We supply limb-fitting clinics with prosthetic components. They need a right-handed myoelectric arm for children who have lost the limb above the elbow. It has a powered elbow and grip. The wrist and the upper arm's rotation are set with the other hand and stay put.

The clinic laminates each child's socket over the arm's coupling and sets two skin electrodes into it. Muscle signals differ between children, so the fitter must adjust sensitivity with the socket finished. Two muscle sites must command both powered movements, including for a child who cannot switch between them by muscle.

Sweat runs down from the socket; the arm is not for immersion. It must hold its position with the power off, and yield in a fall rather than break. Clinics service it with hand tools, including the battery.

| Need | Target or limit |
|---|---|
| Volume | 200 a year |
| Mass without socket | 720 g |
| Socket seat | 55 mm diameter, 10 mm high |
| Top of coupling to elbow axis | 85 mm at most |
| Elbow axis to fingertips, hand open | 360 mm at most |
| Width across elbow | 70 mm at most |
| Elbow travel | 10° to 120° of flexion |
| Full bend | within 4 s |
| Load in hand, forearm level | lift 0.5 kg, hold 1 kg |
| Elbow yields | by 25 N at the hand |
| Hand | opens 45 mm, shuts in 0.8 s, pinches 20 N |
| Opening the hand unpowered | 55 N at the fingertips at most |
| Upper-arm rotation | 70° each way, holds 2 N m |
| Wrist rotation | 80° each way, holds 0.8 N m |
| One charge | 12 h on, 150 elbow bends, 500 grips |
| Clinic's charger | for 7.4 V lithium packs, 3.5 × 1.35 mm plug |

## Design

**What the elbow has to carry**

The forearm can be level at any elbow angle, because the child also moves the upper arm, so I size for a level forearm throughout. I allow 0.25 kg for the forearm at 80 mm from the axis and 0.255 kg for the hand at 255 mm, which is 0.83 N m. A load in the fingers sits at 280 mm. Lifting 0.5 kg therefore takes 1.37 + 0.83 = 2.2 N m, and holding 1 kg takes 3.6 N m.

A screw actuator in the forearm is the first idea. On a 15 mm crank its lever shrinks to 15 × cos 65° = 6.3 mm at the ends of 130° of travel, so lifting there takes 350 N. It also fills the space that the battery wants. A planetary drive keeps its lever but runs backwards under load, so it needs a brake. I choose a worm. Its lead angle is atan(2.52 / 10π) = 4.6°, shallow enough to hold by friction with the power off.

The worm with its bearings is 34.8 mm long and the motor 39 mm. In line they make 74 mm, against a housing bore of 55.8 mm. So the motor lies above the worm, and a 25:53 spur pair joins them. With the 16:1 gear head and a 40-tooth wheel the ratio is 1,357:1. The motor's 0.09 N m becomes 0.09 × 2.12 × 40 × 0.30 = 2.3 N m with the worm nearly dry, and 3.2 N m at the 42% I expect when greased. Its 560 rpm gives 39.6°/s, so 130° takes 3.3 s.

**Yielding in a fall**

A clutch on the motor would protect nothing, since a load on the hand never gets back past the worm. The clutch has to sit between wheel and forearm. The bronze wheel rides on a cone of 12.5° half angle, pressed with 700 N by a disc spring. At a friction of 0.12 the cone gives 0.12 × 700 × 11.5 / sin 12.5° = 4.5 N m, and the keyed washer on the wheel's face about 1 N m. The nut is set on the bench to slip at 5.3 N m, which is 19 N at the hand. That caps the tooth force at 5.3 N m / 16 mm = 330 N, against thrust bearings rated at 0.9 kN.

Two microswitches end the travel at 5° and 135°. Two degrees later a bar on the clutch hub meets a hardened dowel. Past that point the clutch is bypassed: a child leaning on a straight arm loads the hub, its pin and the dowel directly.

The cross shaft carries a driver on each end, and a 2 mm stainless side bar is screwed to each driver. At slip each bar takes 2.65 N m, about 85 MPa at its screw hole. Six rivets join the bars to the forearm shell.

**Two joints set by hand**

At the top, the socket cup turns on a stud under a lock nut and a stiff disc spring. Its outside is a 55 × 10 mm band, diamond-knurled so that the laminate grips. I relieve the underside so that it bears on its friction disc only outside 51 mm. With the upper arm raised level and the forearm level at a right angle to it, a kilogram in the hand puts 3.6 N m on this joint, so the spring has to press with more than 3.6 N m / (0.3 × 27 mm) = 444 N. Two thinner discs with 300 N would slip at 2.4 N m. With 600 N at a mean radius of 27 mm and a friction of 0.3, it holds 4.9 N m, and with the 470 N left after 0.1 mm of wear 3.8 N m. That makes the cup stiffer to turn: with the elbow bent square it takes about 18 N at the hand. The wide ring also resists tipping: its edge starts to lift at about 600 × 27 / 2 = 8 N m. A kilogram held with the whole arm straight out makes about 4.5 N m there, so the cup stays seated all round.

The wrist works the same way on a hollow M12 stud. Three disc springs in series press with 240 N, and still with 195 N after 0.1 mm of wear. At a mean radius of 12.8 mm and the same friction of 0.3 the lining holds 0.92 N m, falling to 0.75; the keyed washer, rubbing on the bush's flange, adds about 0.2. The leads' bush in a slot allows ±80° above, and a pin in a slot ±90° here.

**One motor for the hand**

A motor for each digit would add four more at 30 g each to an arm that is already heavy. One motor moving only the fingers against a fixed thumb would have to swing them 44° to open 45 mm at a 60 mm radius. I let a crossed link move the thumb the other way, so the fingers need 31°.

The gear motor has a roller backlock, which holds the grip without current. A 14-tooth pinion drives a 56-tooth sector. The motor's 0.7 N m × 4 × 0.95 gives 2.66 N m. Finger and thumb levers add up to 100 to 106 mm, depending on where the pads meet, so the pinch is about 25 N. At 60°/s the hand shuts in 0.5 s.

The backlock would also trap the hand shut, so the sector drives through two friction linings. With 0.35 assumed for the laminate on steel, they slip at 2 × 0.35 × 850 N × 4.7 mm = 2.8 N m, or 47 N at the fingertips. That is only 5% above the motor's peak, so the clutch must be set with care. A steel stud in a slot keeps the sector in mesh after a slip. It takes 2.66 N m / 10.5 mm = 250 N each time the empty hand shuts.

Index and middle fingers are driven aluminium plates. Ring and little fingers have sprung wire cores and only follow. Silicone pads and a glove cover them all.

**How the pieces are made**

At 200 a year I want moulds only where nothing else gives the surface: the glove and the pads. Shells, covers and knuckles are printed in PA12, which allows the forearm's 2 mm wall, its screw posts and its bar beds in one piece. Shafts, cup, housing and rings are turned, then milled where they need flats and slots. Flat stainless parts are laser-cut. Worm and pinions are alloy steel, against bronze at the wheel. Motors, bearings, springs, switches and connectors are bought.

**Signals, leads and the day's charge**

Each electrode holds its own amplifier. Its gain trimmer is reached through a hole in the back, from outside the socket. A button on the forearm changes between hand and elbow for a child who cannot do so by muscle.

The electrode leads enter through a bush in the cup, with sealant in its top 4 mm against sweat. All elbow leads leave the rear cover in one 5 mm sleeve and cross the joint in a slack loop. The hand's two wires run through the wrist stud's 5 mm bore.

A day takes 12 h × 20 mA = 240 mAh for the electronics, 150 × 1.3 A × 3.3 s = 180 mAh for lifting, about half that for lowering, and 500 × 1 A × 2 × 0.5 s = 140 mAh at most for shutting and opening the hand. That makes 650 mAh from a 700 mAh pack.

**Putting it together**

The drive is built and its switches set in the open frame; then the housing slides over it. The forearm is riveted and fitted with its board, button and charging socket on the bench, and four screws join its bars to the drivers, so it comes off whole. The hand is built on its outer plate and enters the forearm with the wrist ring. Leads are plugged in through the open battery bay. The battery cover has two tongues and one screw, which the glove's cuff hides.

**Check against the brief**

- Volume: met; only the soft parts need moulds.
- Mass: missed. Forearm and hand come to 505 g and the rest to 295 g, 800 g in all. The drive frame, turntable cup and finger pads have to be lightened, and how far is to be worked out; could you accept what remains of the 80 g?
- Socket seat: met, 55 × 10 mm.
- Coupling to elbow axis: met, 76.5 mm to the stud's end.
- Elbow to fingertips: met, about 325 mm with the hand open.
- Width across elbow: met, 62.4 mm over the rivets.
- Elbow travel and time: met, 5° to 135° in 3.3 s.
- Lift 0.5 kg: met by calculation while greased, 3.2 against 2.2 N m at 280 mm, but 2.3 against 2.2 N m is thin if the grease dries out. Pinched at the fingertips, 299 mm out, the load takes all of the 2.3 N m. The controller's 2 A limit allows 3.5 N m for that, and the motor has to be tried at it.
- Hold 1 kg: the elbow's clutch has margin, 5.3 against 3.6 N m, but the worm's hold rests on friction, so it is to be tested with grease and shaking. With the upper arm raised level and the forearm level at a right angle to it, the 3.6 N m falls on the turntable: enough when new, with 4.9 N m, but not shown when worn, as 3.8 N m is only 6% more on an assumed friction. A stiffer spring, or a nut reset at each service, has to restore the margin.
- Elbow yields: met between the stops. It slips at 19 N, or 22 N when pushed upward against the arm's own weight. Missed at the stops, where it cannot slip: the side bars, which yield at about 210 MPa, start to bend at 5.3 N m × 210 / 85 = 13 N m, 47 N at the hand, and the hub's pin shears at 6.32 kN × 4 mm = 25 N m, 90 N at the hand. The dowel's seat gives sooner still. The hub meets the dowel about 7.4 mm clear of the 6.5 mm cheek that grips it, so 830 N there loads the aluminium to its 276 MPa: 830 N × 12 mm = 10 N m, 36 N at the hand. A stop that gave way by 25 N could add only 6 N to the clutch's 19 N, too little to halt the motor if a switch failed, so I would keep the stops firm; would you agree to an elbow that yields only between them? The side bars, pin, dowel and the dowel's seat have to be strengthened until they survive a fall on a straight arm, which is to be tested.
- Hand: met by calculation, about 50 mm, 0.5 s and 25 N.
- Unpowered opening: 47 N before the glove's stretch is added, to be confirmed with the glove on, after the clutch is set. Above 55 N, the motor's current limit and the clutch must come down together.
- Upper arm and wrist: ranges met, ±80° and ±90°. Holding torques, when worn, of 3.8 N m above and 0.95 N m at the wrist depend on friction and are to be tested.
- One charge: estimated at 650 of 700 mAh, to be tested. An ageing pack will lose those 50 mAh, so it has to be larger or the draw smaller.
- Charger: met, with a matching socket in the forearm.
- Muscle signals: the changeover button and the holes to the trimmers are drawn, the circuit boards only as blanks. Their circuits and the controller's software, which must run both movements from two sites, are still to be completed.
- Sweat: the lead entry is sealed, to be tested. The elbow joint itself is not watertight: its gears are packed in waterproof grease, but sweat can pass the pivot caps to the limit switches, which need sealed types or a seal at the caps.
- Service: partly met. The battery and the whole forearm come off with hand tools, once the cuff is rolled back and the leads are unplugged; riveted and pressed joints need a workshop. So the drive frame, forearm shell and hand have to be stocked as complete spares, which a clinic can screw in.

The model that follows still lacks the changes named above, among them the stronger stops and the lighter parts. No arm should go to a child until the elbow's stops survive a fall and the turntable has held the kilogram on test. The weight and the firm stops wait for your answer.

design.py (build123d, millimetres) builds the pieces and their assembly, and ends with product, the parts list, where each made piece names the folder of its shop programs. Its other words: bodies: what moves as one, the first standing still; joins: how the copies of a body hold; joints: a tree, each at 0 in the pose drawn; stops: copies that meet at the end of a range; loops: pins that close a linkage; couples: gears, screws, belts and cables; followers: pushed along until they touch; cables: drawn only; order: each copy with the way it comes from, and how far; show: about six seconds of the product at work; stands: false if it is held, hung or bolted down; mounted: what a wall, door or bench holds; pushed: stays until it is moved on; limbs: a latch, tab or flap that bends as part of its piece; carries: the load of its use; yearly: how many are made in a year; spec: the ratings, loads, sizes and flows of such a product; drives: what moves each axis; tools: tool points with their payload. Part 1 of 4:

FILE: design.py
"""Myoelectric above-elbow arm for a child: powered elbow and grip, hand-set upper-arm turntable and wrist."""

import math
import operator
from collections import defaultdict
from functools import cache, reduce

from build123d import *


# ---- Axes. The arm's frame has its origin on the elbow axis (y), the hand toward -x and the palm toward +z.
ELBOW_HEIGHT = 36
FLEXION, FLEXION_RANGE = 132, (5, 135)
SWIVEL, SWIVEL_LIMIT = 30, 80
WRIST_X, WRIST_Z, WRIST_LIMIT = -208, -12, 90
GRIP_SHUT, GRIP_OPEN = -1, 30  # from squeezed pads to 50 mm open

# ---- Turntable; heights are measured up the housing from the elbow axis
CUP_D, CUP_BORE, CUP_TOP, CUP_FLOOR, CUP_FOOT = 55, 49, 76, 66, 59.5  # the socket is laminated over the 55 x 10 knurl
CUP_NECK, SHOULDER_D, SHOULDER_TOP = 53.6, 60, 64.5
KNURL_LINES, KNURL_TWIST, KNURL_DEEP = 72, 15, (0.25, 0.22)  # diamond knurl: grooves of each hand, degrees over the band, depths
SPRING_WELL_D, SPRING_WELL = 20.6, 62.4
CUP_RELIEF_D, CUP_RELIEF = 51, 0.5  # the cup bears on the lining with its rim alone
CUP_POCKET_R, CUP_POCKET_W, CUP_POCKET_DEEP, CUP_POCKET_GAP = 18.5, 13, 5, 42
STUD_D, STUD_TOP, STUD_FLAT = 10, 76.5, 4.2  # the stud runs through the nut's nylon ring, so that it locks
STUD_FLAT_FROM = SPRING_WELL - 0.8  # leaves the keyed washer room to follow the cup
LEAD_R, LEAD_BUSH_D, LEAD_BUSH_BORE, LEAD_BUSH_L = 17, 8, 6, 10
LEAD_SEAL_L, LEAD_LIP_R = 4, 0.6  # below the sealant the leads bend freely, out over the bush's rounded lip, to clear the motor
CORE_D, SIGNAL_D, POWER_D = 1.1, 0.8, 1.3  # over the insulation: electrode cores, switch leads, motor and battery leads
LINING_T, LINING_D, KEYED_T = 0.5, 57, 1
DISC_20, DISC_25 = (20, 10.2, 0.8, 0.55), (25, 12.2, 0.7, 0.9)  # DIN 2093 B and C: outside, bore, thickness, cone
PRELOAD = 0.35  # how far the lock nut presses the disc spring: 600 N, and 470 N after 0.1 of wear

# ---- Elbow housing, rear cover and caps; +x is the back of the housing
HOUSING_D, HOUSING_TAPER, HOUSING_BORE = 58, 0.4, 55.8
HOUSING_FOOT, HOUSING_TOP, HOUSING_WEB = 5, CUP_FOOT - LINING_T, 3
NOTCH_R, NOTCH_RISE, RELIEF_Z, RELIEF_R = 16.3, 2, 19, 3.4  # the relief lets the side bars swing past the stop
HOUSING_SCREW_Z, HOUSING_SCREWS = 12.2, (45, 135, 225, 315)
COVER_FOOT, COVER_R, COVER_WALL, COVER_LIP, COVER_SCREW_Z, COVER_SCREWS = -19.5, 15, 1.5, 3.5, 0, (27, -27)
LOOM_AT, LOOM_DIP, LOOM_D, LOOM_HOLE, LOOM_LIP_D, LOOM_LIP_T = (-19.5, -11.5, -6), 20, 5, 8, 12, 1.8  # the loom and its grommet
CAP_D, CAP_FOOT, CAP_TOP, CAP_BORE, CAP_EDGE, CAP_CROWN = 30, 23.5, 31, 25, 4, 0.8

# ---- Elbow drive, 16 x 53 / 25 x 40 = 1357 : 1. Worm, wheel, clutch and spur gears are packed with waterproof EP grease
WORM_MODULE, WHEEL_TEETH, WORM_D, WORM_LEAD, WORM_L = 0.8, 40, 10, 2.52, 13  # lead angle 4.6 degrees: it locks itself
WORM_HELIX = round(math.degrees(math.atan(WORM_LEAD / math.pi / WORM_D)), 2)
WORM_Z, WORM_JOURNAL, WORM_COLLAR, WORM_SPAN, WORM_FLAT = 21.05, 5, 6.6, 9.2, 2
WHEEL_W, WHEEL_D = 6, 34.8
# The wheel sits on a cone, pressed on with 700 N. At a friction of 0.12 it slips at 5.3 N m, 19 N on the hand.
CONE_D, CONE_ANGLE, CONE_BACK, CONE_NOSE = 23, 12.5, 4, 2.4
HUB_D, HUB_END, HUB_THREAD, HUB_THREAD_END, HUB_FLAT = 13, 9.8, (12, 0.75), 8.9, 5.25
DISC_25B, CLUTCH_PRELOAD, CLUTCH_WASHER, CLUTCH_NUT = (25, 12.2, 0.9, 0.7), 0.4, (26, 1.5), (15, 3)  # DIN 2093 B
CROSS_PIN_D, CROSS_PIN_L, CROSS_PIN_Y = 3, 12, 6.8
BACKLASH, MOTOR_FLAT = 0.06, 0.5
SPUR_MODULE, PINION_TEETH, GEAR_TEETH, SPUR_W, SPUR_L, SPUR_HUB_D = 0.5, 25, 53, 3.2, 6.7, 10
MOTOR_Z = WORM_Z + SPUR_MODULE * (PINION_TEETH + GEAR_TEETH) / 2
ELBOW_MOTOR = dict(d=22, length=39, head=15, boss=10, shaft=4, out=9.9, bolts=17, angles=(0, 120, 240))
BEARING_688, BEARING_FLANGE, BEARING_695 = (8, 16, 5), (18, 1.1), (5, 13, 4)
THRUST_BEARING, WORM_SHIM, WORM_FLOAT = (5, 10, 4), (7, 5, 0.2), 0.05  # the front shim is picked to leave this float
WORM_SEAT, SHAFT_SEAT, PINION_SEAT = BEARING_695[1] + 0.01, BEARING_688[1] - 0.01, BEARING_695[1] - 0.01  # H7, M7, M7
JOURNAL_FIT, PINION_FIT, DOWEL_FIT = 0.005, 0.008, 0.02  # journals are ground k5, the hollow grip pinion's m6; dowel holes are reamed this much under
THRUST_AT = WORM_SPAN + BEARING_695[2] + WORM_SHIM[2]
WORM_BACK = THRUST_AT + THRUST_BEARING[2]
FRAME_D, FRAME_HALF, FRAME_FRONT, RECESS_HALF = HOUSING_BORE - 0.1, 21.5, WORM_BACK + WORM_FLOAT, 13.5
DECK, DECK_TOP, BOSS_HALF, BOSS_TOP, BOSS_END, BOSS_HEAD = 9, 15.5, 7.8, 28.5, 20, (7, 20)
CHEEK_IN, CHEEK_HALF, CHEEK_FOOT, CHEEK_R = 15, 16, -11, 8
WINDOW_L, WINDOW_TOP, WHEEL_SLOT, SLOT_TOP, WINDOW_R, CORNER_R = 23, 16, (31.2, 9), 13.5, 2.8, 2.3
LUG_D, LUG_X, LUG_Y, LUG_FOOT = HOUSING_D - 2 * COVER_WALL - 0.1, 21.5, (8, 14.3), -3
PLATE_TAP, HOUSING_TAP = 4.5, 5.5
STOP_R, STOP_D, STOP_L, OVERRUN = 12, 5, 16, 2  # the hub's bar meets the dowel so many degrees past each limit switch
MOTOR_PLATE_T, MOTOR_PLATE_HALF, MOTOR_PLATE_FOOT, PLATE_SCREWS = 2.5, 11.5, 9, [(u, v) for u in (-5, 5) for v in (-7.5, 7.5)]
SHAFT_D, SHAFT_FLATS, FLATS_FIT, SHAFT_SHIM = 8, 6, 0.02, (10, 8, 0.3)
DRIVER_R, DRIVER_T, DRIVER_SCREW_R = 7, 3, 7.5
CAM_BASE, CAM_LOBE, CAM_DWELL, CAM_L, CAM_Y, CAM_FLAT, CAM_FLAT_W, CAM_FLAT_ANGLE = 6.5, 7.6, 20.5, 5.5, 9.1, 3.5, 4, -45
LIMIT_X, LIMIT_L, LIMIT_H, LIMIT_T, LIMIT_BELOW, LIMIT_PITCH, LIMIT_OFFSET, LIMIT_FREE = 12.9, 12.8, 6.5, 5.8, 1.5, 6.5, 1.5, 5.9
LIMIT_HOLE = 2.8  # lets each switch be set 0.4 either way, to trip at the end of the range
GUARD_R, GUARD_WALL, GUARD_L, GUARD_SWEEP = 10.8, 1.2, 4.2, 250
DUCT_AT, DUCT_SLOPE, DUCT_L, DUCT_W, DUCT_T, DUCT_WALL = (1, 18), 52, 23, 6.6, 4.8, 0.7
TIE_X, TIE_W, TIE_T, TIE_LEADS = 10, 2.5, 1, 2.2

# ---- Forearm. Rows: x, half width, back, front, fullness of the front
SHELL = [(0, 31, -32.5, 28, 2.5), (-23, 31, -33, 27, 2.5), (-46, 31, -33.5, 25.5, 2.7), (-69, 30.6, -33.5, 22, 3.2), (-92, 29, -33.5, 17.2, 4), (-115, 27.3, -33.5, 15, 4),
         (-138, 25.3, -33.5, 12.8, 3.6), (-161, 23, -33.8, 10.6, 2.5), (-184, 22, -34, 10, 2), (-196, 22, -34, 10, 2), (-207, 22, -34, 10, 2)]
SHELL_WALL, SHELL_NOTCH_R, SHELL_RELIEF_R = 2, 17.5, 30
SHELL_MOUTH = [(-12, 7), (-17.5, 8.5), (-46, 16.5), (-70, 22.3), (-78, 40), (10, 40), (10, -40), (-12.5, -34), (-2.5, -24, -10), (-2.5, -10)]
MOUTH_LAND = 1  # the wall's least thickness where the mouth runs out across the front
BAR_Y, BAR_T, BAR_W, BAR_TIP, BAR_L, BAR_SLOT = 26, 2, 10, 7, 80, (15, 3)
RIVETS, RIVET_D, RIVET_HEAD, RIVET_HEAD_T, RIVET_SEAT = [-28 - 23 * k for k in range(3)], 3, 10, 1, 30.2
BUTTON_X, BUTTON_Z, BUTTON_SEAT, BUTTON_D, BUTTON_PANEL = -110, -5.5, 27.4, 12, 2.6
JACK_AT, JACK_LEAN, JACK_PANEL, JACK_NECK, JACK_FLATS, JACK_LEN, JACK_FLANGE, JACK_FLANGE_H = (-139, -12.5, -29.8), 26, 2, 8, 7.3, 12, 10.2, 1.5  # charging socket
JACK_PIN, JACK_MOUTH, JACK_DEEP, JACK_NUT, JACK_NUT_H, JACK_TAG, JACK_TAGS = 1.3, 3.9, 9, 10, 2, (1.6, 0.3, 5), [(0, 0), (0, -2.6), (0, 2.6)]  # for a 3.5 x 1.35 DC plug
BAY_X, BAY_Z, BAY_SLOPE = -90, 18.5, 5.3
BAY_L, BAY_W, BAY_FLANGE, BAY_R = 78, 40, 1.8, 4
LID_X, LID_L, LID_W, LID_T, LID_GAP = -41, 60, 34, 1.5, 0.7
TRAY_W, TRAY_WALL, TRAY_DEEP, TRAY_STEP, TRAY_SHALLOW = 31.8, 1.2, 15.3, -26.9, 10
TONGUES, TONGUE_W, TONGUE_T, TONGUE_TOP, LID_SLIDE = (7, -7), 8, 1.2, -3, 1.5
LID_SCREW, LID_TAB = (-73.3, 0), 6.4  # the cuff hides the cover's screw
FLANGE_SCREWS, TRAY_SCREW, SHELF_T, PILOT_D = [(-75.2, 14), (-75.2, -14)], (-15.5, 11), 5.5, 1.6
BATTERY, BATTERY_PAD, BATTERY_PLUG, BATTERY_PLUG_X = (42.3, 31, 12.8), (30, 20, 1.5), (4.4, 9, 6.5), -23.5
PARTITION, PARTITION_TOP, PARTITION_GAP = 1, -3, 4.5  # parts the battery from its plug; the leads pass through the gap
SWITCH_X, SWITCH_PITCH, SWITCH_TRAVEL, SWITCH_KNOB = -16.5, 19, 2, 4.5
BOARD_SCREWS, BOARD_Z, BOARD_SIZE, BOARD_T = (-88, -124), -25, (50, 28), 1.6
BOARD_NUT = (5.56, 1.5, 3.73, 1.5)  # broaching nut: outside, height, hole, shank
SOCKETS = {"battery": (-11, 0.85), "elbow": (21, 8.5), "hand": (-21, 8.5), "open": (20.5, -10.5), "close": (13, -10.5), "limits": (4.5, -10.5), "button": (-20, -10.5)}  # on the board
CLIP_X, CLIP_Z, CLIP_BORE, CLIP_T, CLIP_REACH = -45, -29.2, LOOM_D, 1, 9

# ---- Wrist
RING_D, RING_FLANGE, RING_SPIGOT, RING_BORE, RING_WEB, RING_L = 44, 1.5, 40.4, 33, 3.5, 11
RING_SCREW, RING_SCREWS = 7, (60, 180, 300)
HAND_STUD_D, HAND_STUD_BORE, HAND_STUD_L, HAND_STUD_FLAT = 12, 5, 15.5, 5.2  # M12 x 1 hand stud
WRIST_BUSH, WRIST_NUT = (12, 14, 4, 20, 1), (17, 4)  # bushes: bore, outside, length, flange, its thickness
WRIST_DISCS, WRIST_PRELOAD = 3, 0.45  # in series they press with 240 N, and with 195 N after 0.1 of wear
WRIST_STOP_R, WRIST_STOP_D, WRIST_STOP_L, WRIST_STOP_SEAT = 12.5, 4, 8, 4.2
BASE_D, BASE_T, BASE_LUG_H, BASE_LUG_W, BASE_LUG_REACH = 34, 5.5, 9.5, 9.5, 14
LUG_SCREW, LUG_DOWEL, PLATE_DOWEL = (4, 8.5), (7.3, 11.8), (2, 24)  # places of the first two: from the base's face, and from its axis
DOWEL_SLOT = 2.3  # overall length; takes up 0.15 either way in the dowels' distance
BASE_X = WRIST_X - LINING_T - BASE_T
PALM_SCREW_X, PALM_SCREW_SEAT, PALM_TAP, PALM_SCREWS = BASE_X + BASE_T / 2, 19.5, 4.5, (35, 145, 215, 325)

# ---- Hand mechanism, 216 x 56 / 14 = 864 : 1. Places are x and z of the arm's frame
FINGER_PIVOT, THUMB_PIVOT = Vector(-253.5, -24.5), Vector(-249, 3)
CRANK_R, CRANK_ANGLE, CRANK_D, CRANK_EYE, CRANK_END = 10, 152, 4, 3.4, -6
AXLE_D, AXLE_PITCH, AXLE_HEAD, AXLE_END, PIN_HEAD, PIN_PLAY, CENTRE_D = 6, 0.5, (8, 1.2), -16.5, (5.2, 0.6), 0.03, 1.5
OUTER_BUSH, INNER_BUSH, THUMB_BUSH = (8, 10, 4, 15, 1), (4, 5.5, 4, 9.5, 0.75), (5, 7, 5, 11, 1)
CRANK = Vector(CRANK_R, 0).rotate(Axis.Z, CRANK_ANGLE)
GRIP_MODULE, GRIP_PINION_TEETH, SECTOR_TEETH, GRIP_SHIFT, GRIP_ANGLE, SECTOR_SPAN, SECTOR_T = 0.6, 14, 56, 0.3, 19, (-5.5, 2.5), 4
GRIP_MOTOR_AT = FINGER_PIVOT + Vector(GRIP_MODULE * (GRIP_PINION_TEETH + SECTOR_TEETH) / 2, 0).rotate(Axis.Z, GRIP_ANGLE)
HAND_MOTOR = dict(d=16, length=35, head=17, boss=7, shaft=3, out=13, bolts=13, angles=(90, 270))
# The sector drives the fingers through two linings, pressed with 850 N. At a friction of 0.35 they slip at 2.8 N m:
# 47 N on the fingertips opens the hand without power, and shuts it again.
GRIP_LINING, GRIP_PLATE_T, DISC_12, GRIP_PRELOAD = (12, 1), 1.5, (12.5, 6.2, 0.7, 0.3), 0.28  # DIN 2093 A, two nested pairs
SECTOR_STOP_R, SECTOR_STOP_ANGLE, SECTOR_STOP, SECTOR_WEB = 10.5, 5, (4, 10), 2.3  # keeps the sector in mesh after a slip
SECTOR_STOP_COLLAR, SECTOR_STOP_ROOT, SECTOR_STOP_HEAD = (8, 2.5), 0.3, (5, 0.4)  # the stop's collar, the radius above it, and its riveted head
SECTOR_PINCH, SECTOR_PLAY = -2.6, 0.3  # the sector's angle on that stop with the pads squeezed, and its room in the back shell there
BRIDGE_Y, BRIDGE_LIP, BRIDGE_R, BRIDGE_FOOT = 16.9, 0.6, 8.5, 4  # the bridge carries the pinion's outer end
HORN_R, HORN_AT, HORN_ANGLE = 3.2, 9.5, 22  # the crank rod meets the outer plate's horn when the hand is open
HAND_PLATE_T, INNER_PLATE_Y, OUTER_PLATE_Y = 3, -9, 6.5  # the faces that lie on the base's lugs
SECTOR_Y, LINK_Y, LINK_T, INDEX_Y, MIDDLE_Y, BONE_T = 12.5, 21.65, 1.5, 17.5, 1.4, 4
FINGER_BONE = [(0, 0, 5.8), (-15, -1, 4), (-23.5, -1, 4), (-35.5, 8.5, 4), (-44, 23.5, 3.2), (-49, 34.5, 2.2)]  # x, z and radius, from the pivot
FINGER_HOLES = [(-23.5, -1), (-29.5, 3.8)]
THUMB_BONE, THUMB_HOLES = [(0, 0, 6), (-16, 8.5, 4.5), (-41, 15, 2.4)], [(-15, 8), (-23, 10.3)]
POST_D, POST_PIN, POST_SPIGOT, POST_JOURNAL, LINK_PIN_SEAT = 9, THUMB_BUSH[0], 6.5, 7, 3
GROMMET = (3, 5, 6.5, HAND_PLATE_T, 1)
WIRE_D, WIRE_BEND, WIRE_BEND_R, RING_WIRE, LITTLE_WIRE = 1.5, 71, 8, (22, 24, 1), (13.5, 20, -1)  # two legs, and the side of the tail
WIRE_HEEL, WIRE_TAIL, WIRE_TAIL_R = 0.5, 3.5, 3

# ---- Skin. Control net of the glove in the arm's frame
GLOVE_WALL, CUFF_X, PALM_WALL, PAD_PLAY = 1.2, -147, 1.5, 0.3
# Under the glove, the knuckles turn with the fingers between the fixed shells and the pads. Angles are about the finger pivot
KNUCKLE_X, KNUCKLE_SPAN, KNUCKLE_GAP, KNUCKLE_BED, KNUCKLE_SCREWS, THUMB_PAD_X = -267, (110, 232), 2, 3.2, [(-263.5, -24.5), (-263.5, -9.5)], -256.5
NAIL_PROUD, NAIL_LENGTH, NAIL_WIDTH = 0.3, 1.3, 1.15  # length and width in half widths of the tip
PINCH_AT, PINCH_SLOPE = Vector(-299, 14.5), 39  # thumb and fingers meet on this line
FINGER_FOLD, THUMB_FOLD, CUFF_FOLD, THUMB_SIDE, FINGERTIPS = 66, 41, 103, 9.5, 9  # the glove folds this far back from the pinch
# TRUNK: x, y from and to, z from and to, fullness of the front, rise toward the thumb. Digits: x, y, z, half width, half depth.
TRUNK = [
    (-120, -29.5, 29.5, -35.5, 18.5, 7, 0),
    (-135, -28.5, 28.5, -36, 17, 7, 0),
    (-153, -27.5, 27.5, -36, 15.5, 7, 0),
    (-172, -26.5, 26.5, -36, 14, 8, 0),
    (-180, -25, 25.5, -36.5, 13, 3.2, 0),
    (-193, -25, 25, -36.5, 12.5, 2.6, 0),
    (-207, -25, 25, -36.5, 12.5, 2.4, 0),
    (-210, -25, 25, -36.5, 12.5, 2.2, 0),
    (-212, -24, 24, -36, 10.5, 2, 0),
    (-221, -31, 30, -37, 7.5, 2.5, 3.5),
    (-235, -42, 32, -35.5, 7, 3, 11),
]
KNUCKLES = [
    [(-258, -43, -31), (-263.5, -24.5, -34.5), (-263.5, -6, -37.5), (-262.5, 12, -37), (-260, 31, -36)],
    [(-267, -44.5, -11), (-272.5, -24.5, -13.5), (-271, -6, -15), (-270, 12.5, -17), (-268, 33, -16)],
    [(-254, -43, -4), (-261, -25, -5), (-259.5, -9, -5.5), (-257.5, 3.5, -7), (-256.5, 31, -8)],
    [(-246, -34, 0), (-248, -22, 1), (-248, -9, 5), (-247.5, 3.5, 19), (-245.5, 29, 20.5)],
]
LITTLE = [(-272.5, -33.5, -19.5, 8.5, 8), (-281.5, -33.5, -15, 8, 8), (-288, -33.5, -2.5, 7.5, 7.5), (-291, -33.5, 8, 7, 7), (-293.5, -33.5, 16, 5.5, 6)]
RING = [(-277.5, -15.5, -23.5, 8.5, 9.5), (-291, -15.5, -16.5, 8.5, 9.5), (-297, -15.5, -1, 8.5, 8.5), (-300, -15.5, 12, 8, 7.5), (-301.5, -15.5, 20.5, 6, 5.5)]
MIDDLE = [(-278, 2.5, -24.5, 8.5, 10), (-292.5, 2.5, -16, 8.5, 9.5), (-299, 2.5, 2, 8.5, 8.5), (-304, 2.5, 15, 8, 7), (-306, 2.5, 24, 6, 5)]
INDEX = [(-277, 19.5, -26, 8.5, 9), (-290.5, 19.5, -17, 8.5, 10), (-298.5, 19.5, -1.5, 8.5, 8), (-303.5, 19.5, 10.5, 8, 6.5), (-307.5, 19.5, 18.5, 6, 4)]
THUMB = [(-264.5, 19.5, 12, 10.5, 11), (-274.5, 21, 14.5, 10, 10), (-284, 22, 16, 11, 9.5), (-295, 22.5, 18.5, 10, 7), (-302, 23, 21.5, 7.5, 4)]

# ---- Electrodes and their connectors
ELECTRODE, ELECTRODE_R, ELECTRODE_WALL, ELECTRODE_TOP = (30, 17, 8), 3.5, 1.3, 4.3
BACK_T, BACK_L, BACK_W = 2, 21, 18
CONTACT, CONTACT_PROUD, CONTACT_PITCH, CONTACT_EDGE = (11, 4.4, 4.5), 2, 10, 1.5
AMPLIFIER, LEAD_PADS = (26.8, 13.8, 0.8), [(-11.5, 4.7), (-11.5, -4.7), (-8.7, -5.1)]
CHIPS, TRIMMER_AT, TRIMMER_HOLE, BACK_SPIGOT = [(5, -1.9), (-5, 0)], (5.1, 4.1), 2.2, 0.7  # on the board
CHIP_ROOM, TRIMMER_ROOM, SMALL_PARTS_ROOM = (3.2, 5.9, 1.85), (6.3, 6.2, 1.25), (20.2, 12.6, 0.55)
ELECTRODE_PLACES = [(-100, -62, -3), (-70, -76, 12)]
CONNECTORS = [((-81, -24, 40), (-100, -39, 9)), ((-78, -33, 40), (-81, -49, 6.5))]
CONNECTOR_HALF = 19

# ---- Screws: head diameter and height
PAN = {2: (4, 1.6), 3: (5.6, 2.4)}  # ISO 7045
SUNK = {2: 4.4, 2.5: 5.5, 3: 6.3}  # ISO 7046, to the sharp edge of the cone
CLEAR = {2: 2.2, 2.5: 2.7, 3: 3.2}
PITCH = {2: 0.4, 2.5: 0.45, 3: 0.5}

UP = (Align.CENTER, Align.CENTER, Align.MIN)
DOWN = (Align.CENTER, Align.CENTER, Align.MAX)


# ================================================================ Sketches and skins
def polar(r, angle):
    return Vector(r, 0).rotate(Axis.Z, angle)


def outline(points):
    """A closed face through (u, v) corners; a third number makes the way to that corner an arc of that radius."""
    with BuildSketch() as sketch:
        with BuildLine():
            for a, b in zip(points, [*points[1:], points[0]]):
                RadiusArc(a[:2], b[:2], b[2]) if len(b) > 2 else Line(a[:2], b[:2])
        make_face()
    return sketch.sketch


def half_section(outside, inside=None):
    """What a turned piece revolves: its outside and its bore as (r, z), both from the top down."""
    inside = inside or [(0, outside[0][1]), (0, outside[-1][1])]
    return Plane.XZ * outline([*outside, *inside[::-1]])


def sleeve(d, top, foot=0.0, edge=0.3):
    return [(d / 2 - edge, top), (d / 2, top - edge), (d / 2, foot + edge), (d / 2 - edge, foot)]


def bore(d, top, foot=0.0, edge=0.3):
    return [(d / 2 + edge, top), (d / 2, top - edge), (d / 2, foot + edge), (d / 2 + edge, foot)]


def chain(*discs):
    """Discs (u, v, radius), each joined to the next by their common tangents."""
    with BuildSketch() as sketch:
        for (u, v, r), (u2, v2, r2) in zip(discs, discs[1:]):
            a, b = Vector(u, v), Vector(u2, v2)
            way, turn = (b - a).normalized(), math.degrees(math.acos((r - r2) / (b - a).length))
            left, right = way.rotate(Axis.Z, turn), way.rotate(Axis.Z, -turn)
            with BuildLine():
                ThreePointArc(a + left * r, a - way * r, a + right * r)
                Line(a + right * r, b + right * r2)
                ThreePointArc(b + right * r2, b + way * r2, b + left * r2)
                Line(b + left * r2, a + left * r)
            make_face()
    return sketch.sketch


def arc_slot(r, width, middle, sweep):
    with BuildSketch() as sketch:
        SlotArc(Edge.make_three_point_arc(*(polar(r, middle + k * sweep / 2) for k in (-1, 0, 1))), width)
    return sketch.sketch


def tip_radius(module, teeth, shift=0.0, helix=0.0):
    return module * (teeth / 2 / math.cos(math.radians(helix)) + 1 + shift)


def gear(module, teeth, shift=0.0, helix=0.0):
    """Involute teeth of 20 degrees, the first on +x."""
    pressure, tip = math.radians(20), tip_radius(module, teeth, shift, helix)
    pitch, root = tip - module * (1 + shift), tip - 2.25 * module
    base, involute = pitch * math.cos(pressure), lambda a: math.tan(a) - a
    half = lambda r: math.degrees(math.pi / 2 / teeth + (shift * module * math.tan(pressure) - BACKLASH / 2) / pitch + involute(pressure) - involute(math.acos(min(base / r, 1))))
    radii, step = (root, (root + 2 * tip) / 3 - module / 4, tip), 360 / teeth
    edges = []
    for k in range(teeth):
        rise, fall = ([polar(r, k * step + side * half(r)) for r in radii] for side in (-1, 1))
        edges += [Edge.make_three_point_arc(*rise), Edge.make_line(rise[2], fall[2]), Edge.make_three_point_arc(*fall[::-1]), Edge.make_line(fall[0], polar(root, (k + 1) * step - half(root)))]
    return Face(Wire(edges))


def radial(r, angle, z):
    """A place on a cylinder about z, facing outward."""
    return Location(Plane(polar(r, angle) + Vector(0, 0, z), x_dir=(0, 0, 1), z_dir=polar(1, angle)))


def sunk_hole(d, depth, above=1.0):
    """What a countersunk screw needs, from its seat at z = 0 down."""
    cone = SUNK[d] / 2
    return Solid.revolve(half_section([(cone, above), (cone, 0), (CLEAR[d] / 2, CLEAR[d] / 2 - cone), (CLEAR[d] / 2, -depth)]).face(), 360, Axis.Z)


BRANCHES = {(0, 0): LITTLE, (1, 0): RING, (2, 0): MIDDLE, (3, 0): INDEX, (3, 2): THUMB}  # the cell of KNUCKLES that each digit grows from
corners_of = lambda i, j: ((i, j), (i + 1, j), (i + 1, j + 1), (i, j + 1))


def digit_rings(rows):
    """Four corners round each row (x, y, z, half width, half depth) of a finger, square to its line."""
    rings = []
    for k, (x, y, z, wide, deep) in enumerate(rows):
        a, b = rows[max(k - 1, 0)], rows[min(k + 1, len(rows) - 1)]
        palmar = Vector(b[2] - a[2], 0, a[0] - b[0]).normalized()
        rings.append([Vector(x, y + i * wide, z) + palmar * (j * deep) for i, j in ((-1, -1), (1, -1), (1, 1), (-1, 1))])
    return rings


def bridge(a, b):
    return [(a[k - 1], a[k], b[k], b[k - 1]) for k in range(len(a))]


def hand_net():
    """The control net of the glove's skin: a trunk from the cuff to the knuckles that branches into five digits."""
    points, quads = [], []

    def keep(ring):
        points.extend(Vector(*p) for p in ring)
        return list(range(len(points) - len(ring), len(points)))

    rim = [(i, 0) for i in range(5)] + [(4, 1), (4, 2)] + [(i, 3) for i in range(4, -1, -1)] + [(0, 2), (0, 1)]
    rings = []
    for x, y0, y1, z0, z1, full, lean in TRUNK:
        ring = []
        for k in range(len(rim)):
            c, s = (f(math.tau * (k - 2) / len(rim) - math.pi / 2) for f in (math.cos, math.sin))
            n = full if s > 0 else 2.2 if full > 2 else 2
            if n > 3:  # the cuff is stretched square over the battery frame
                c, s = math.copysign(abs(c) ** (2 / n), c), s ** (2 / n)
            r = (abs(c) ** n + abs(s) ** n) ** (-1 / n)
            ring.append((x, (y0 + y1 + (y1 - y0) * r * c) / 2, (z0 + z1 + (z1 - z0) * r * s) / 2 + lean * c * max(s, 0)))
        rings.append(keep(ring))
    knuckle = {(i, j): k for j, row in enumerate(KNUCKLES) for i, k in enumerate(keep(row))}
    inner = [(i, j) for j in (1, 2) for i in (1, 2, 3)]
    cuff = dict(zip(rim, rings[0]))
    cuff |= zip(inner, keep([points[cuff[i, 0]] + (points[cuff[i, 3]] - points[cuff[i, 0]]) * (j / 3) for i, j in inner]))
    for a, b in zip(rings, rings[1:] + [[knuckle[spot] for spot in rim]]):
        quads += bridge(a, b)
    for i in range(4):
        for j in range(3):
            cell = corners_of(i, j)
            quads.append(tuple(cuff[c] for c in cell[::-1]))
            last = [knuckle[c] for c in cell]
            for ring in map(keep, digit_rings(BRANCHES.get((i, j), []))):
                quads += bridge(last, ring)
                last = ring
            quads.append(tuple(last))
    return points, quads


def digit_net(rows):
    cell = next(cell for cell, digit in BRANCHES.items() if digit is rows)
    root = [Vector(KNUCKLES[j][i]) for i, j in corners_of(*cell)]
    rings = [[p + Vector(12, 0, -5 if rows is THUMB else 5) for p in root], root, *digit_rings(rows)]
    index = [list(range(4 * k, 4 * k + 4)) for k in range(len(rings))]
    return sum(rings, []), [tuple(index[0][::-1]), *(q for a, b in zip(index, index[1:]) for q in bridge(a, b)), tuple(index[-1])]


def patches(points, quads):
    """A bicubic patch for each cell of a control net; neighbours run smoothly into each other."""
    corners = [q[k:] + q[:k] for q in quads for k in range(4)]
    round_it = defaultdict(list)
    for c in corners:
        round_it[c[0]].append(c)
    near = {(a, b): (points[a] * (n := len(round_it[a])) + (points[b] + points[d]) * 2 + points[c]) / (n + 5) for a, b, c, d in corners}
    before = {(a, d): near[a, b] for a, b, c, d in corners}
    edge = lambda a, b: (near[a, b] + before[a, b]) / 2
    on = {a: reduce(operator.add, (near[c[:2]] for c in cs)) / len(cs) for a, cs in round_it.items()}
    return [[[on[a], edge(a, d), edge(d, a), on[d]], [edge(a, b), near[a, b], near[d, a], edge(d, c)],
             [edge(b, a), near[b, c], near[c, d], edge(c, d)], [on[b], edge(b, c), edge(c, b), on[c]]] for a, b, c, d in quads]


def skin(net, depth=0.0):
    """The smooth solid on a control net, or the one that lies depth under its surface."""
    points, quads = net

    def surface(points):
        on, out = {}, defaultdict(Vector)
        for quad, p in zip(quads, patches(points, quads)):
            for k, (here, ahead, behind) in zip(quad, ((p[0][0], p[1][0], p[0][1]), (p[3][0], p[3][1], p[2][0]), (p[3][3], p[2][3], p[3][2]), (p[0][3], p[0][2], p[1][3]))):
                on[k] = here
                out[k] += (behind - here).cross(ahead - here).normalized()
        return on, out

    if depth:
        on, out = surface(points)
        goal = {k: on[k] - out[k].normalized() * depth for k in on}
        for _ in range(5):
            on = surface(points)[0]
            points = [p + goal[k] - on[k] for k, p in enumerate(points)]
    return Solid(Shell([Face.make_bezier_surface(p) for p in patches(points, quads)])).fix()


@cache
def hand_skin(depth):
    return skin(hand_net(), depth)


def arm_section(x, half, z0, z1, full):
    """The forearm's outline at x: half wide, z0 to z1 high, nearly an ellipse behind and fuller in front."""
    points = []
    for k in range(32):
        c, s = math.cos(math.tau * (k - 8) / 32), math.sin(math.tau * (k - 8) / 32)
        n = full if s > 0 else min(full, 2.2)
        r = (abs(c) ** n + abs(s) ** n) ** (-1 / n)
        points.append((x, half * r * c, (z0 + z1 + (z1 - z0) * r * s) / 2))
    return Wire([Edge.make_spline(points, periodic=True, parameters=list(range(33)))])


def arm_body(wall=0.0):
    return Solid.make_loft([arm_section(x, half - wall, z0 + wall, z1 - wall, full) for x, half, z0, z1, full in SHELL])


# ================================================================ Turntable
CUP_OUTSIDE = [(CUP_D / 2 - 0.5, CUP_TOP), (CUP_D / 2, CUP_TOP - 0.5), (CUP_D / 2, CUP_FLOOR), (CUP_NECK / 2, CUP_FLOOR), (CUP_NECK / 2, SHOULDER_TOP), *sleeve(SHOULDER_D, SHOULDER_TOP, CUP_FOOT, 0.4)]
CUP_INSIDE = [(CUP_BORE / 2 + 0.5, CUP_TOP), (CUP_BORE / 2, CUP_TOP - 0.5), (CUP_BORE / 2, CUP_FLOOR), (SPRING_WELL_D / 2, CUP_FLOOR), (SPRING_WELL_D / 2, SPRING_WELL),
              *bore(STUD_D + 0.1, SPRING_WELL, CUP_FOOT + CUP_RELIEF), (CUP_RELIEF_D / 2, CUP_FOOT + CUP_RELIEF), (CUP_RELIEF_D / 2, CUP_FOOT)]
CUP_POCKET = (CUP_POCKET_R, CUP_POCKET_W, 0, 360 - 2 * CUP_POCKET_GAP)


def knurl_groove(way, deep):
    vee = Pos(CUP_D / 2 - deep, 0) * Polygon((0, 0), (0.35, -0.5), (0.35, 0.5), align=None)
    return Pos(0, 0, CUP_FLOOR - 0.2) * Rot(0, 0, 1) * Solid.extrude_linear_with_rotation(vee.face(), (0, 0, 0), (0, 0, CUP_TOP - CUP_FLOOR + 0.4), way * KNURL_TWIST)


def make_turntable_cup():
    grooves = [knurl_groove(way, deep) for way, deep in zip((1, -1), KNURL_DEEP)]
    with BuildPart() as cup:
        revolve(half_section(CUP_OUTSIDE, CUP_INSIDE), Axis.Z)
        for groove in grooves:
            with PolarLocations(0, KNURL_LINES):
                add(groove, mode=Mode.SUBTRACT)
        extrude(Plane.XY.offset(CUP_FOOT) * arc_slot(*CUP_POCKET), CUP_POCKET_DEEP, dir=(0, 0, 1), mode=Mode.SUBTRACT)
        with Locations((-LEAD_R, 0, CUP_FLOOR)):
            Cylinder(LEAD_BUSH_D / 2, LEAD_BUSH_L, align=DOWN, mode=Mode.SUBTRACT)
    return cup.part


LEAD_BUSH_OUTSIDE = sleeve(LEAD_BUSH_D + 0.04, LEAD_BUSH_L)
LEAD_BUSH_INSIDE = [*bore(LEAD_BUSH_BORE, LEAD_BUSH_L, edge=0.4)[:2], (LEAD_BUSH_BORE / 2, 0)]


def make_lead_bush():
    """Guards the leads, and ends the turn in the housing's arc slot."""
    with BuildPart() as bush:
        revolve(half_section(LEAD_BUSH_OUTSIDE, LEAD_BUSH_INSIDE), Axis.Z)
        fillet(bush.edges().group_by(Axis.Z)[0].sort_by(SortBy.RADIUS)[0], LEAD_LIP_R)
    return bush.part


def make_lead_seal():
    """Sealant round the two flat leads keeps sweat out of the drive. The spring's well is packed with waterproof grease."""
    with BuildPart() as seal:
        Cylinder(LEAD_BUSH_BORE / 2, LEAD_SEAL_L, align=DOWN)
        Box(2 * CORE_D, 3 * CORE_D, LEAD_SEAL_L, align=DOWN, mode=Mode.SUBTRACT)
    return seal.part


def make_lining(d, stud, pin_r, pin_d):
    with BuildPart() as lining:
        with BuildSketch():
            Circle(d / 2)
            Circle(stud / 2 + 0.15, mode=Mode.SUBTRACT)
            with Locations((-pin_r, 0)):
                Circle(pin_d / 2 + 0.1, mode=Mode.SUBTRACT)
        extrude(amount=LINING_T)
    return lining.part


def make_turntable_lining():
    return make_lining(LINING_D, STUD_D, LEAD_R, LEAD_BUSH_D)


def make_keyed_washer(d, stud, flat, thickness=KEYED_T, flats=1):
    with BuildPart() as washer:
        Cylinder(d / 2, thickness, align=UP)
        with BuildSketch():
            Circle(stud / 2 + 0.1)
            with PolarLocations(flat + 0.1, flats):
                Rectangle(stud, stud, align=(Align.MIN, Align.CENTER), mode=Mode.SUBTRACT)
        extrude(amount=thickness, mode=Mode.SUBTRACT)
    return washer.part


def make_turntable_washer():
    return make_keyed_washer(DISC_20[0], STUD_D, STUD_FLAT)


# ================================================================ Elbow
CEILING = HOUSING_TOP - HOUSING_WEB
HOUSING_OUTSIDE = [(STUD_D / 2 - 1, STUD_TOP), (STUD_D / 2, STUD_TOP - 1), (STUD_D / 2, HOUSING_TOP), (HOUSING_D / 2 + HOUSING_TAPER - 0.3, HOUSING_TOP),
                   (HOUSING_D / 2 + HOUSING_TAPER, HOUSING_TOP - 0.3), (HOUSING_D / 2, HOUSING_FOOT)]
HOUSING_INSIDE = [(0, STUD_TOP), (0, CEILING), (HOUSING_BORE / 2 - 1, CEILING), (HOUSING_BORE / 2, CEILING - 1), (HOUSING_BORE / 2, HOUSING_FOOT + 0.4), (HOUSING_BORE / 2 + 0.4, HOUSING_FOOT)]
LEAD_SLOT = (LEAD_R, LEAD_BUSH_D + 0.2, 180, 2 * SWIVEL_LIMIT)


def housing_notch():
    return chain((0, NOTCH_RISE, NOTCH_R), (RELIEF_R - NOTCH_R, RELIEF_Z, RELIEF_R))


def make_elbow_housing():
    with BuildPart() as housing:
        revolve(half_section(HOUSING_OUTSIDE, HOUSING_INSIDE), Axis.Z)
        extrude(Plane.XY.offset(CEILING) * arc_slot(*LEAD_SLOT), HOUSING_WEB, dir=(0, 0, 1), mode=Mode.SUBTRACT)
        with Locations((STUD_FLAT, 0, STUD_FLAT_FROM)):
            Box(STUD_D, STUD_D, STUD_TOP, align=(Align.MIN, Align.CENTER, Align.MIN), mode=Mode.SUBTRACT)  # keys the washer
        extrude(Plane.XZ * housing_notch(), HOUSING_D, both=True, mode=Mode.SUBTRACT)
        with Locations(*[radial(HOUSING_D / 2, a, HOUSING_SCREW_Z) for a in HOUSING_SCREWS]):
            Cylinder(CLEAR[3] / 2, 6, mode=Mode.SUBTRACT)
    return housing.part


LOOM_EXIT = Pos(LOOM_AT) * Rot(0, -90 - LOOM_DIP, 0)  # z leads out of the cover


def make_elbow_cover():
    """Shuts the drive in. The loom leaves by a grommet in the floor of a recess"""
    r, inner, lip, turn = HOUSING_D / 2, HOUSING_D / 2 - COVER_WALL, HOUSING_BORE / 2 - 0.15, COVER_FOOT + COVER_R
    dome, recess = [(0, COVER_FOOT), (r - COVER_R, COVER_FOOT), (r, turn, -COVER_R), (r, HOUSING_FOOT)], LOOM_LIP_D / 2 + 0.3
    with BuildPart() as boss:
        revolve(Plane.XZ * outline([*dome, (0, HOUSING_FOOT)]), Axis.Z)
        with Locations(LOOM_EXIT * Pos(0, 0, -COVER_WALL)):
            Cylinder(recess + 1.2, r, align=UP, mode=Mode.INTERSECT)
    with BuildPart() as cover:
        revolve(Plane.XZ * outline([*dome, (lip, HOUSING_FOOT), (lip, HOUSING_FOOT + COVER_LIP - 0.4), (lip - 0.4, HOUSING_FOOT + COVER_LIP), (lip - 1.1, HOUSING_FOOT + COVER_LIP), (lip - 1.1, HOUSING_FOOT - 1),
                                    (inner, HOUSING_FOOT - 2.5), (inner, turn), (r - COVER_R, COVER_FOOT + COVER_WALL, COVER_R - COVER_WALL), (0, COVER_FOOT + COVER_WALL)]), Axis.Z)
        add(boss.part)
        with Locations(LOOM_EXIT):
            Cylinder(recess, r, align=UP, mode=Mode.SUBTRACT)
            Cylinder(LOOM_HOLE / 2, COVER_WALL, align=DOWN, mode=Mode.SUBTRACT)
        extrude(Plane.XZ * chain((0, 0, NOTCH_R), (0, NOTCH_R, NOTCH_R)), HOUSING_D, both=True, mode=Mode.SUBTRACT)
        extrude(Plane.XY.offset(HOUSING_FOOT - 3) * frame_lugs(0.2), COVER_LIP + 4, mode=Mode.SUBTRACT)  # clocks it on the frame's lugs
        extrude(Pos(1, 0, HOUSING_FOOT) * frame_lugs(0.2), COVER_LIP, mode=Mode.SUBTRACT)
        with Locations(*[radial(r, a, COVER_SCREW_Z) for a in COVER_SCREWS]):
            add(sunk_hole(2, 3), mode=Mode.SUBTRACT)
    return cover.part


def frame_plan():
    with BuildSketch() as plan:
        Circle(FRAME_D / 2)
        Rectangle(FRAME_D + 2, 2 * FRAME_HALF, mode=Mode.INTERSECT)
        with Locations((-FRAME_FRONT - 10, 0)):
            RectangleRounded(20, 2 * RECESS_HALF, CORNER_R, mode=Mode.SUBTRACT)
    return plan.sketch


def frame_boss():
    """Houses the worm; its head takes the motor plate's screws."""
    with BuildSketch() as boss:
        with Locations((-FRAME_FRONT, 0)):
            Rectangle(FRAME_FRONT + BOSS_END, 2 * BOSS_HALF, align=(Align.MIN, Align.CENTER))
            Rectangle(*BOSS_HEAD, align=(Align.MIN, Align.CENTER))
        fillet(boss.vertices().group_by(Axis.X)[1].sort_by(Axis.Y)[1:3], 2.1)
    return boss.sketch


def frame_window():
    """Room under the worm for the clutch and the lead duct."""
    with BuildSketch() as window:
        RectangleRounded(WINDOW_L, 2 * CHEEK_IN, WINDOW_R)
    return window.sketch


def frame_cheek():
    return outline([(-CHEEK_HALF, DECK), (-CHEEK_HALF, CHEEK_FOOT + CHEEK_R), (CHEEK_R - CHEEK_HALF, CHEEK_FOOT, -CHEEK_R), (CHEEK_HALF - CHEEK_R, CHEEK_FOOT), (CHEEK_HALF, CHEEK_FOOT + CHEEK_R, -CHEEK_R), (CHEEK_HALF, DECK)])


def frame_lugs(play=0.0):
    with BuildSketch() as lugs:
        Circle(LUG_D / 2 + play / 2)
        with Locations((LUG_X - play, 0)):
            Rectangle(10, 2 * (LUG_Y[1] + play), align=(Align.MIN, Align.CENTER), mode=Mode.INTERSECT)
        Rectangle(FRAME_D + 2, 2 * (LUG_Y[0] - play), mode=Mode.SUBTRACT)
    return lugs.sketch


LIMIT_HOLES = [(way * LIMIT_X, way * (LIMIT_OFFSET + k * LIMIT_PITCH / 2)) for way in (1, -1) for k in (-1, 1)]


def make_drive_frame():
    with BuildPart() as frame:
        extrude(Plane.XY.offset(DECK) * frame_plan(), DECK_TOP - DECK)
        extrude(Plane.XY.offset(DECK_TOP) * frame_boss(), BOSS_TOP - DECK_TOP)
        for y in (FRAME_HALF, -CHEEK_IN):
            extrude(Plane.XZ.offset(-y) * frame_cheek(), FRAME_HALF - CHEEK_IN, dir=(0, -1, 0))
        extrude(Plane.XY.offset(LUG_FOOT) * frame_lugs(), DECK - LUG_FOOT)
        extrude(frame_window(), WINDOW_TOP, mode=Mode.SUBTRACT)
        with BuildSketch():
            RectangleRounded(*WHEEL_SLOT, WINDOW_R)
        extrude(amount=SLOT_TOP, mode=Mode.SUBTRACT)
        with Locations(Plane((-FRAME_FRONT, 0, WORM_Z), x_dir=(0, 0, 1), z_dir=(-1, 0, 0))):
            Cylinder(WORM_SEAT / 2, FRAME_FRONT + WORM_BACK, align=DOWN, mode=Mode.SUBTRACT)
            Cylinder(WORM_JOURNAL / 2 + 0.5, FRAME_D, align=DOWN, mode=Mode.SUBTRACT)
            Cone(WORM_SEAT / 2, WORM_SEAT / 2 + 0.3, 0.3, align=DOWN, mode=Mode.SUBTRACT)
            with Locations(*PLATE_SCREWS):
                Cylinder(1.25, PLATE_TAP, align=DOWN, mode=Mode.SUBTRACT)
        for way in (1, -1):
            with Locations(Plane((0, way * FRAME_HALF, 0), z_dir=(0, way, 0))):
                Cylinder(SHAFT_SEAT / 2, FRAME_HALF - CHEEK_IN, align=DOWN, mode=Mode.SUBTRACT)
                Cone(SHAFT_SEAT / 2, SHAFT_SEAT / 2 + 0.3, 0.3, align=DOWN, mode=Mode.SUBTRACT)
        with Locations(Plane.XZ.offset(FRAME_HALF)):
            with Locations((STOP_R, 0)):
                Cylinder((STOP_D - DOWEL_FIT) / 2, FRAME_HALF - CHEEK_IN, align=DOWN, mode=Mode.SUBTRACT)
        with Locations(*[Plane((x, FRAME_HALF, z), z_dir=(0, 1, 0)) for x, z in LIMIT_HOLES]):
            Cylinder(LIMIT_HOLE / 2, FRAME_HALF - CHEEK_IN, align=DOWN, mode=Mode.SUBTRACT)
        with Locations(*[radial(FRAME_D / 2, a, HOUSING_SCREW_Z) for a in HOUSING_SCREWS]):
            Cylinder(1.5, HOUSING_TAP, align=DOWN, mode=Mode.SUBTRACT)
        with Locations(*[radial(LUG_D / 2, a, COVER_SCREW_Z) for a in COVER_SCREWS]):
            Cylinder(1, 5, align=DOWN, mode=Mode.SUBTRACT)
    return frame.part


MOTOR_BOLTS = [polar(ELBOW_MOTOR["bolts"] / 2, a) + Vector(MOTOR_Z - WORM_Z, 0) for a in ELBOW_MOTOR["angles"]]


def make_motor_plate():
    """Carries the motor, and backs the worm's front thrust bearing. The origin is on the worm's axis."""
    with BuildPart() as plate:
        with BuildSketch():
            with Locations((-MOTOR_PLATE_FOOT, 0)):
                RectangleRounded(MOTOR_PLATE_FOOT + MOTOR_Z - WORM_Z + GUARD_R + GUARD_WALL + 0.5, 2 * MOTOR_PLATE_HALF, 4, align=(Align.MIN, Align.CENTER))
            Circle(WORM_JOURNAL / 2 + 0.5, mode=Mode.SUBTRACT)
            with Locations((MOTOR_Z - WORM_Z, 0)):
                Circle(ELBOW_MOTOR["boss"] / 2 + 0.025, mode=Mode.SUBTRACT)
        extrude(amount=MOTOR_PLATE_T)
        with Locations((0, 0, MOTOR_PLATE_T)):
            with Locations(*PLATE_SCREWS):
                add(sunk_hole(2.5, MOTOR_PLATE_T), mode=Mode.SUBTRACT)
            with Locations(*MOTOR_BOLTS):
                add(sunk_hole(2, MOTOR_PLATE_T), mode=Mode.SUBTRACT)
    return plate.part


def make_pinion_guard():
    """Keeps the slack of the leads out of the teeth. The origin is on the motor's axis."""
    with BuildPart() as guard:
        revolve(Rot(0, 0, -GUARD_SWEEP / 2) * half_section(sleeve(2 * (GUARD_R + GUARD_WALL), GUARD_L)[:2] + [(GUARD_R + GUARD_WALL, 0)], [(GUARD_R, GUARD_L), (GUARD_R, 0)]), Axis.Z, GUARD_SWEEP)
    return guard.part


def make_lead_duct():
    """Lines the way through the deck, and takes the leads past the cross pin."""
    with BuildPart() as duct:
        with BuildSketch():
            RectangleRounded(DUCT_W, DUCT_T, DUCT_WALL + 0.4)
            RectangleRounded(DUCT_W - 2 * DUCT_WALL, DUCT_T - 2 * DUCT_WALL, 0.4, mode=Mode.SUBTRACT)
        extrude(amount=DUCT_L)
    return duct.part


def gear_blank(tip, width, hub, length):
    return [(hub / 2 - 0.3, length), (hub / 2, length - 0.3), (hub / 2, width), (tip, width), (tip, 0)]


def make_spur(module, teeth, width, hub, length, shaft, screw):
    """A gear with a hub, whose set screw bears on the flat of its shaft."""
    with BuildPart() as spur:
        extrude(gear(module, teeth), width, dir=(0, 0, 1))
        revolve(half_section(gear_blank(0, width, hub, length)[:3]), Axis.Z)
        revolve(half_section(bore(shaft + 0.02, length)), Axis.Z, mode=Mode.SUBTRACT)
        with Locations(radial(0, 0, (width + length) / 2)):
            Cylinder(screw / 2, hub / 2, align=UP, mode=Mode.SUBTRACT)
    return spur.part


ELBOW_PINION = (SPUR_MODULE, PINION_TEETH, SPUR_W, SPUR_HUB_D, SPUR_L, ELBOW_MOTOR["shaft"], 2)
WORM_GEAR = (SPUR_MODULE, GEAR_TEETH, SPUR_W, SPUR_HUB_D, SPUR_L, WORM_JOURNAL, 2)


def make_elbow_pinion():
    return make_spur(*ELBOW_PINION)


def make_worm_gear():
    return make_spur(*WORM_GEAR)


SPUR_AT = FRAME_FRONT + MOTOR_PLATE_T + 0.3

WORM_TOP, WORM_TIP, WORM_ROOT = SPUR_AT + SPUR_L, WORM_D / 2 + WORM_MODULE, WORM_D / 2 - 1.25 * WORM_MODULE
WORM_GAP = WORM_LEAD / 2 - 2.5 * WORM_MODULE * math.tan(math.radians(20))  # the groove's width at its root
WORM_FIT, WORM_END, WORM_FIT_END = WORM_JOURNAL + JOURNAL_FIT, WORM_JOURNAL - 0.01, WORM_SPAN + BEARING_695[2]  # k5 under the ball bearings, h7 beyond them
WORM_NECK = [(WORM_END / 2, WORM_FIT_END), (WORM_FIT / 2, WORM_FIT_END - 0.2), (WORM_FIT / 2, WORM_SPAN), (WORM_COLLAR / 2, WORM_SPAN), (WORM_COLLAR / 2, WORM_L / 2)]
WORM_OUTSIDE = [*sleeve(WORM_END, WORM_TOP)[:2], *WORM_NECK, *sleeve(2 * WORM_TIP, WORM_L / 2, -WORM_L / 2, 1), *[(r, -z) for r, z in WORM_NECK[::-1]], *sleeve(WORM_END, 0, -WORM_BACK)[2:]]


def make_worm():
    flank = (WORM_TIP + 0.1 - WORM_ROOT) * math.tan(math.radians(20))
    groove = Plane.XZ * outline([(WORM_ROOT, -WORM_GAP / 2), (WORM_TIP + 0.1, -WORM_GAP / 2 - flank), (WORM_TIP + 0.1, WORM_GAP / 2 + flank), (WORM_ROOT, WORM_GAP / 2)])
    turn = Solid.sweep(groove.face(), Wire([Edge.make_helix(WORM_LEAD, WORM_LEAD, WORM_D / 2)]), is_frenet=True)
    with BuildPart() as worm:
        revolve(Rot(0, 0, 100) * half_section(WORM_OUTSIDE, [(1, WORM_TOP), (0, WORM_TOP - 1), (0, -WORM_BACK)]), Axis.Z)  # with its centre hole
        for k in range(-3, 4):
            add(Pos(0, 0, (k - 0.5) * WORM_LEAD) * turn, mode=Mode.SUBTRACT)
        with Locations((WORM_FLAT, 0, SPUR_AT + SPUR_W - 0.5)):
            Box(WORM_JOURNAL, WORM_JOURNAL, SPUR_L, align=(Align.MIN, Align.CENTER, Align.MIN), mode=Mode.SUBTRACT)
    return worm.part


HOB_R = WORM_TIP + 0.25 * WORM_MODULE
throat = lambda z: HOB_R - math.sqrt(HOB_R ** 2 - z ** 2)  # how far the teeth rise round the worm, z from the middle of the face
cone = lambda z: (CONE_D / 2 + z * math.tan(math.radians(CONE_ANGLE)), z)
WHEEL_OUTSIDE = [(WHEEL_D / 2, WHEEL_W / 2), (WHEEL_D / 2, -WHEEL_W / 2)]
WHEEL_INSIDE = [cone(WHEEL_W / 2), cone(-WHEEL_W / 2)]


def make_worm_wheel():
    """Throated: a hob of the worm's size is fed in radially, so that the teeth wrap the worm and bear along a line."""
    twist = math.degrees(math.tan(math.radians(WORM_HELIX)) / (WORM_Z - WORM_D / 2))
    sections = [Pos(0, 0, z) * Rot(0, 0, twist * z) * gear(WORM_MODULE, WHEEL_TEETH, throat(z) / WORM_MODULE, WORM_HELIX) for z in (-WHEEL_W / 2, 0, WHEEL_W / 2)]
    with BuildPart() as wheel:
        loft(sections)
        revolve(half_section(WHEEL_OUTSIDE, WHEEL_INSIDE), Axis.Z, mode=Mode.INTERSECT)
    return wheel.part


STOP_GAP = (180 - (FLEXION_RANGE[1] - FLEXION_RANGE[0])) / 2 - OVERRUN  # degrees from the dowel's centre to the bar's, where they meet
STOP_BAR_W, HUB_TILT = 2 * STOP_R * math.sin(math.radians(STOP_GAP)) - STOP_D, STOP_GAP + FLEXION_RANGE[1] + OVERRUN - FLEXION
HUB_OUTSIDE = [(cone(CONE_BACK)[0], HUB_END), cone(CONE_BACK), cone(-CONE_NOSE), (HUB_THREAD[0] / 2, -CONE_NOSE), *sleeve(HUB_THREAD[0], 0, -HUB_THREAD_END, 0.4)[2:]]
HUB_INSIDE, HUB_FLATS_FROM = bore(SHAFT_D + 0.02, HUB_END, -HUB_THREAD_END), -CONE_NOSE - 0.2


def stop_bar():
    with BuildSketch() as bar:
        Circle(HUB_D / 2)
        Rectangle(CONE_D + 4, STOP_BAR_W)
        fillet(bar.vertices().filter_by(lambda v: abs(v.X) < HUB_D / 2 and abs(v.Y) > 1), 3.2)
    return bar.sketch


def make_clutch_hub():
    """Pinned to the cross shaft. Its cone carries the wheel, and its bar meets the stop."""
    with BuildPart() as hub:
        extrude(Plane.XY.offset(CONE_BACK) * stop_bar(), HUB_END - CONE_BACK)
        with Locations((0, 0, CONE_BACK)):
            Cylinder(CONE_D, CONE_BACK + HUB_THREAD_END, align=DOWN)
        revolve(half_section(HUB_OUTSIDE, HUB_INSIDE), Axis.Z, mode=Mode.INTERSECT)
        with Locations((0, 0, HUB_FLATS_FROM)), PolarLocations(HUB_FLAT, 2):
            Box(2, HUB_D, HUB_THREAD_END, align=(Align.MIN, Align.CENTER, Align.MAX), mode=Mode.SUBTRACT)  # key the washer
        with Locations(radial(0, 90, CROSS_PIN_Y)):
            Cylinder(CROSS_PIN_D / 2, 2 * HUB_D, mode=Mode.SUBTRACT)
    return hub.part


def make_clutch_washer():
    return make_keyed_washer(CLUTCH_WASHER[0], HUB_THREAD[0], HUB_FLAT, CLUTCH_WASHER[1], 2)


SHAFT_END, DRIVER_Y, PIN_ANGLE = BAR_Y - 0.1, BAR_Y - DRIVER_T, HUB_TILT + FLEXION - CAM_FLAT_ANGLE
SHAFT_OUTSIDE, SHAFT_TAP = sleeve(SHAFT_D + JOURNAL_FIT, SHAFT_END, -SHAFT_END), 9


def make_cross_shaft():
    with BuildPart() as shaft:
        revolve(half_section(SHAFT_OUTSIDE), Axis.Z)
        for end in (Plane.XY, Plane.XY.rotated((180, 0, 0))):
            with Locations(end.offset(DRIVER_Y)):
                with PolarLocations(SHAFT_FLATS / 2 + 1, 4):
                    Box(2, SHAFT_D, DRIVER_T, align=UP, mode=Mode.SUBTRACT)  # the bar driver is pressed on this square
            with Locations(end.offset(SHAFT_END)):
                Cylinder(1.5, SHAFT_TAP, align=DOWN, mode=Mode.SUBTRACT)
        with Locations((CAM_FLAT, 0, -CAM_Y - CAM_L / 2)):
            Box(2, SHAFT_D, CAM_FLAT_W, align=(Align.MIN, Align.CENTER, Align.CENTER), mode=Mode.SUBTRACT)  # clocks the cam
        with Locations(radial(0, PIN_ANGLE, CROSS_PIN_Y)):
            Cylinder(CROSS_PIN_D / 2, CROSS_PIN_L, mode=Mode.SUBTRACT)
    return shaft.part


BEARING_FACE = FRAME_HALF + BEARING_FLANGE[1]
DRIVER_SCREWS = [polar(way * DRIVER_SCREW_R, -CAM_FLAT_ANGLE) for way in (1, -1)]


def make_bar_driver(square=SHAFT_FLATS - FLATS_FIT):
    """Stays on the cross shaft; the side bar is screwed to its face, so that the forearm comes off whole."""
    near, far = ((at.X, at.Y, 2.8) for at in DRIVER_SCREWS)
    with BuildPart() as driver:
        with BuildSketch():
            add(chain(near, (0, 0, DRIVER_R), far))
            Rectangle(square, square, mode=Mode.SUBTRACT)
            with Locations(*DRIVER_SCREWS):
                Circle(1.25, mode=Mode.SUBTRACT)
        extrude(amount=DRIVER_T)
    return driver.part


CAM_ANGLE = -90 - (FLEXION - sum(FLEXION_RANGE) / 2)  # the lobe points down the housing at half travel
CAM_SCREW_ANGLE = CAM_FLAT_ANGLE + 90 - FLEXION - CAM_ANGLE
CAM_RAMP_END = CAM_DWELL + math.degrees(math.acos(CAM_BASE / CAM_LOBE))


def cam_profile():
    with BuildSketch() as cam:
        with BuildLine():
            top = CenterArc((0, 0), CAM_LOBE, -CAM_DWELL, 2 * CAM_DWELL)
            back = CenterArc((0, 0), CAM_BASE, CAM_RAMP_END, 360 - 2 * CAM_RAMP_END)
            Line(top @ 1, back @ 0)
            Line(back @ 1, top @ 0)
        make_face()
    return cam.sketch
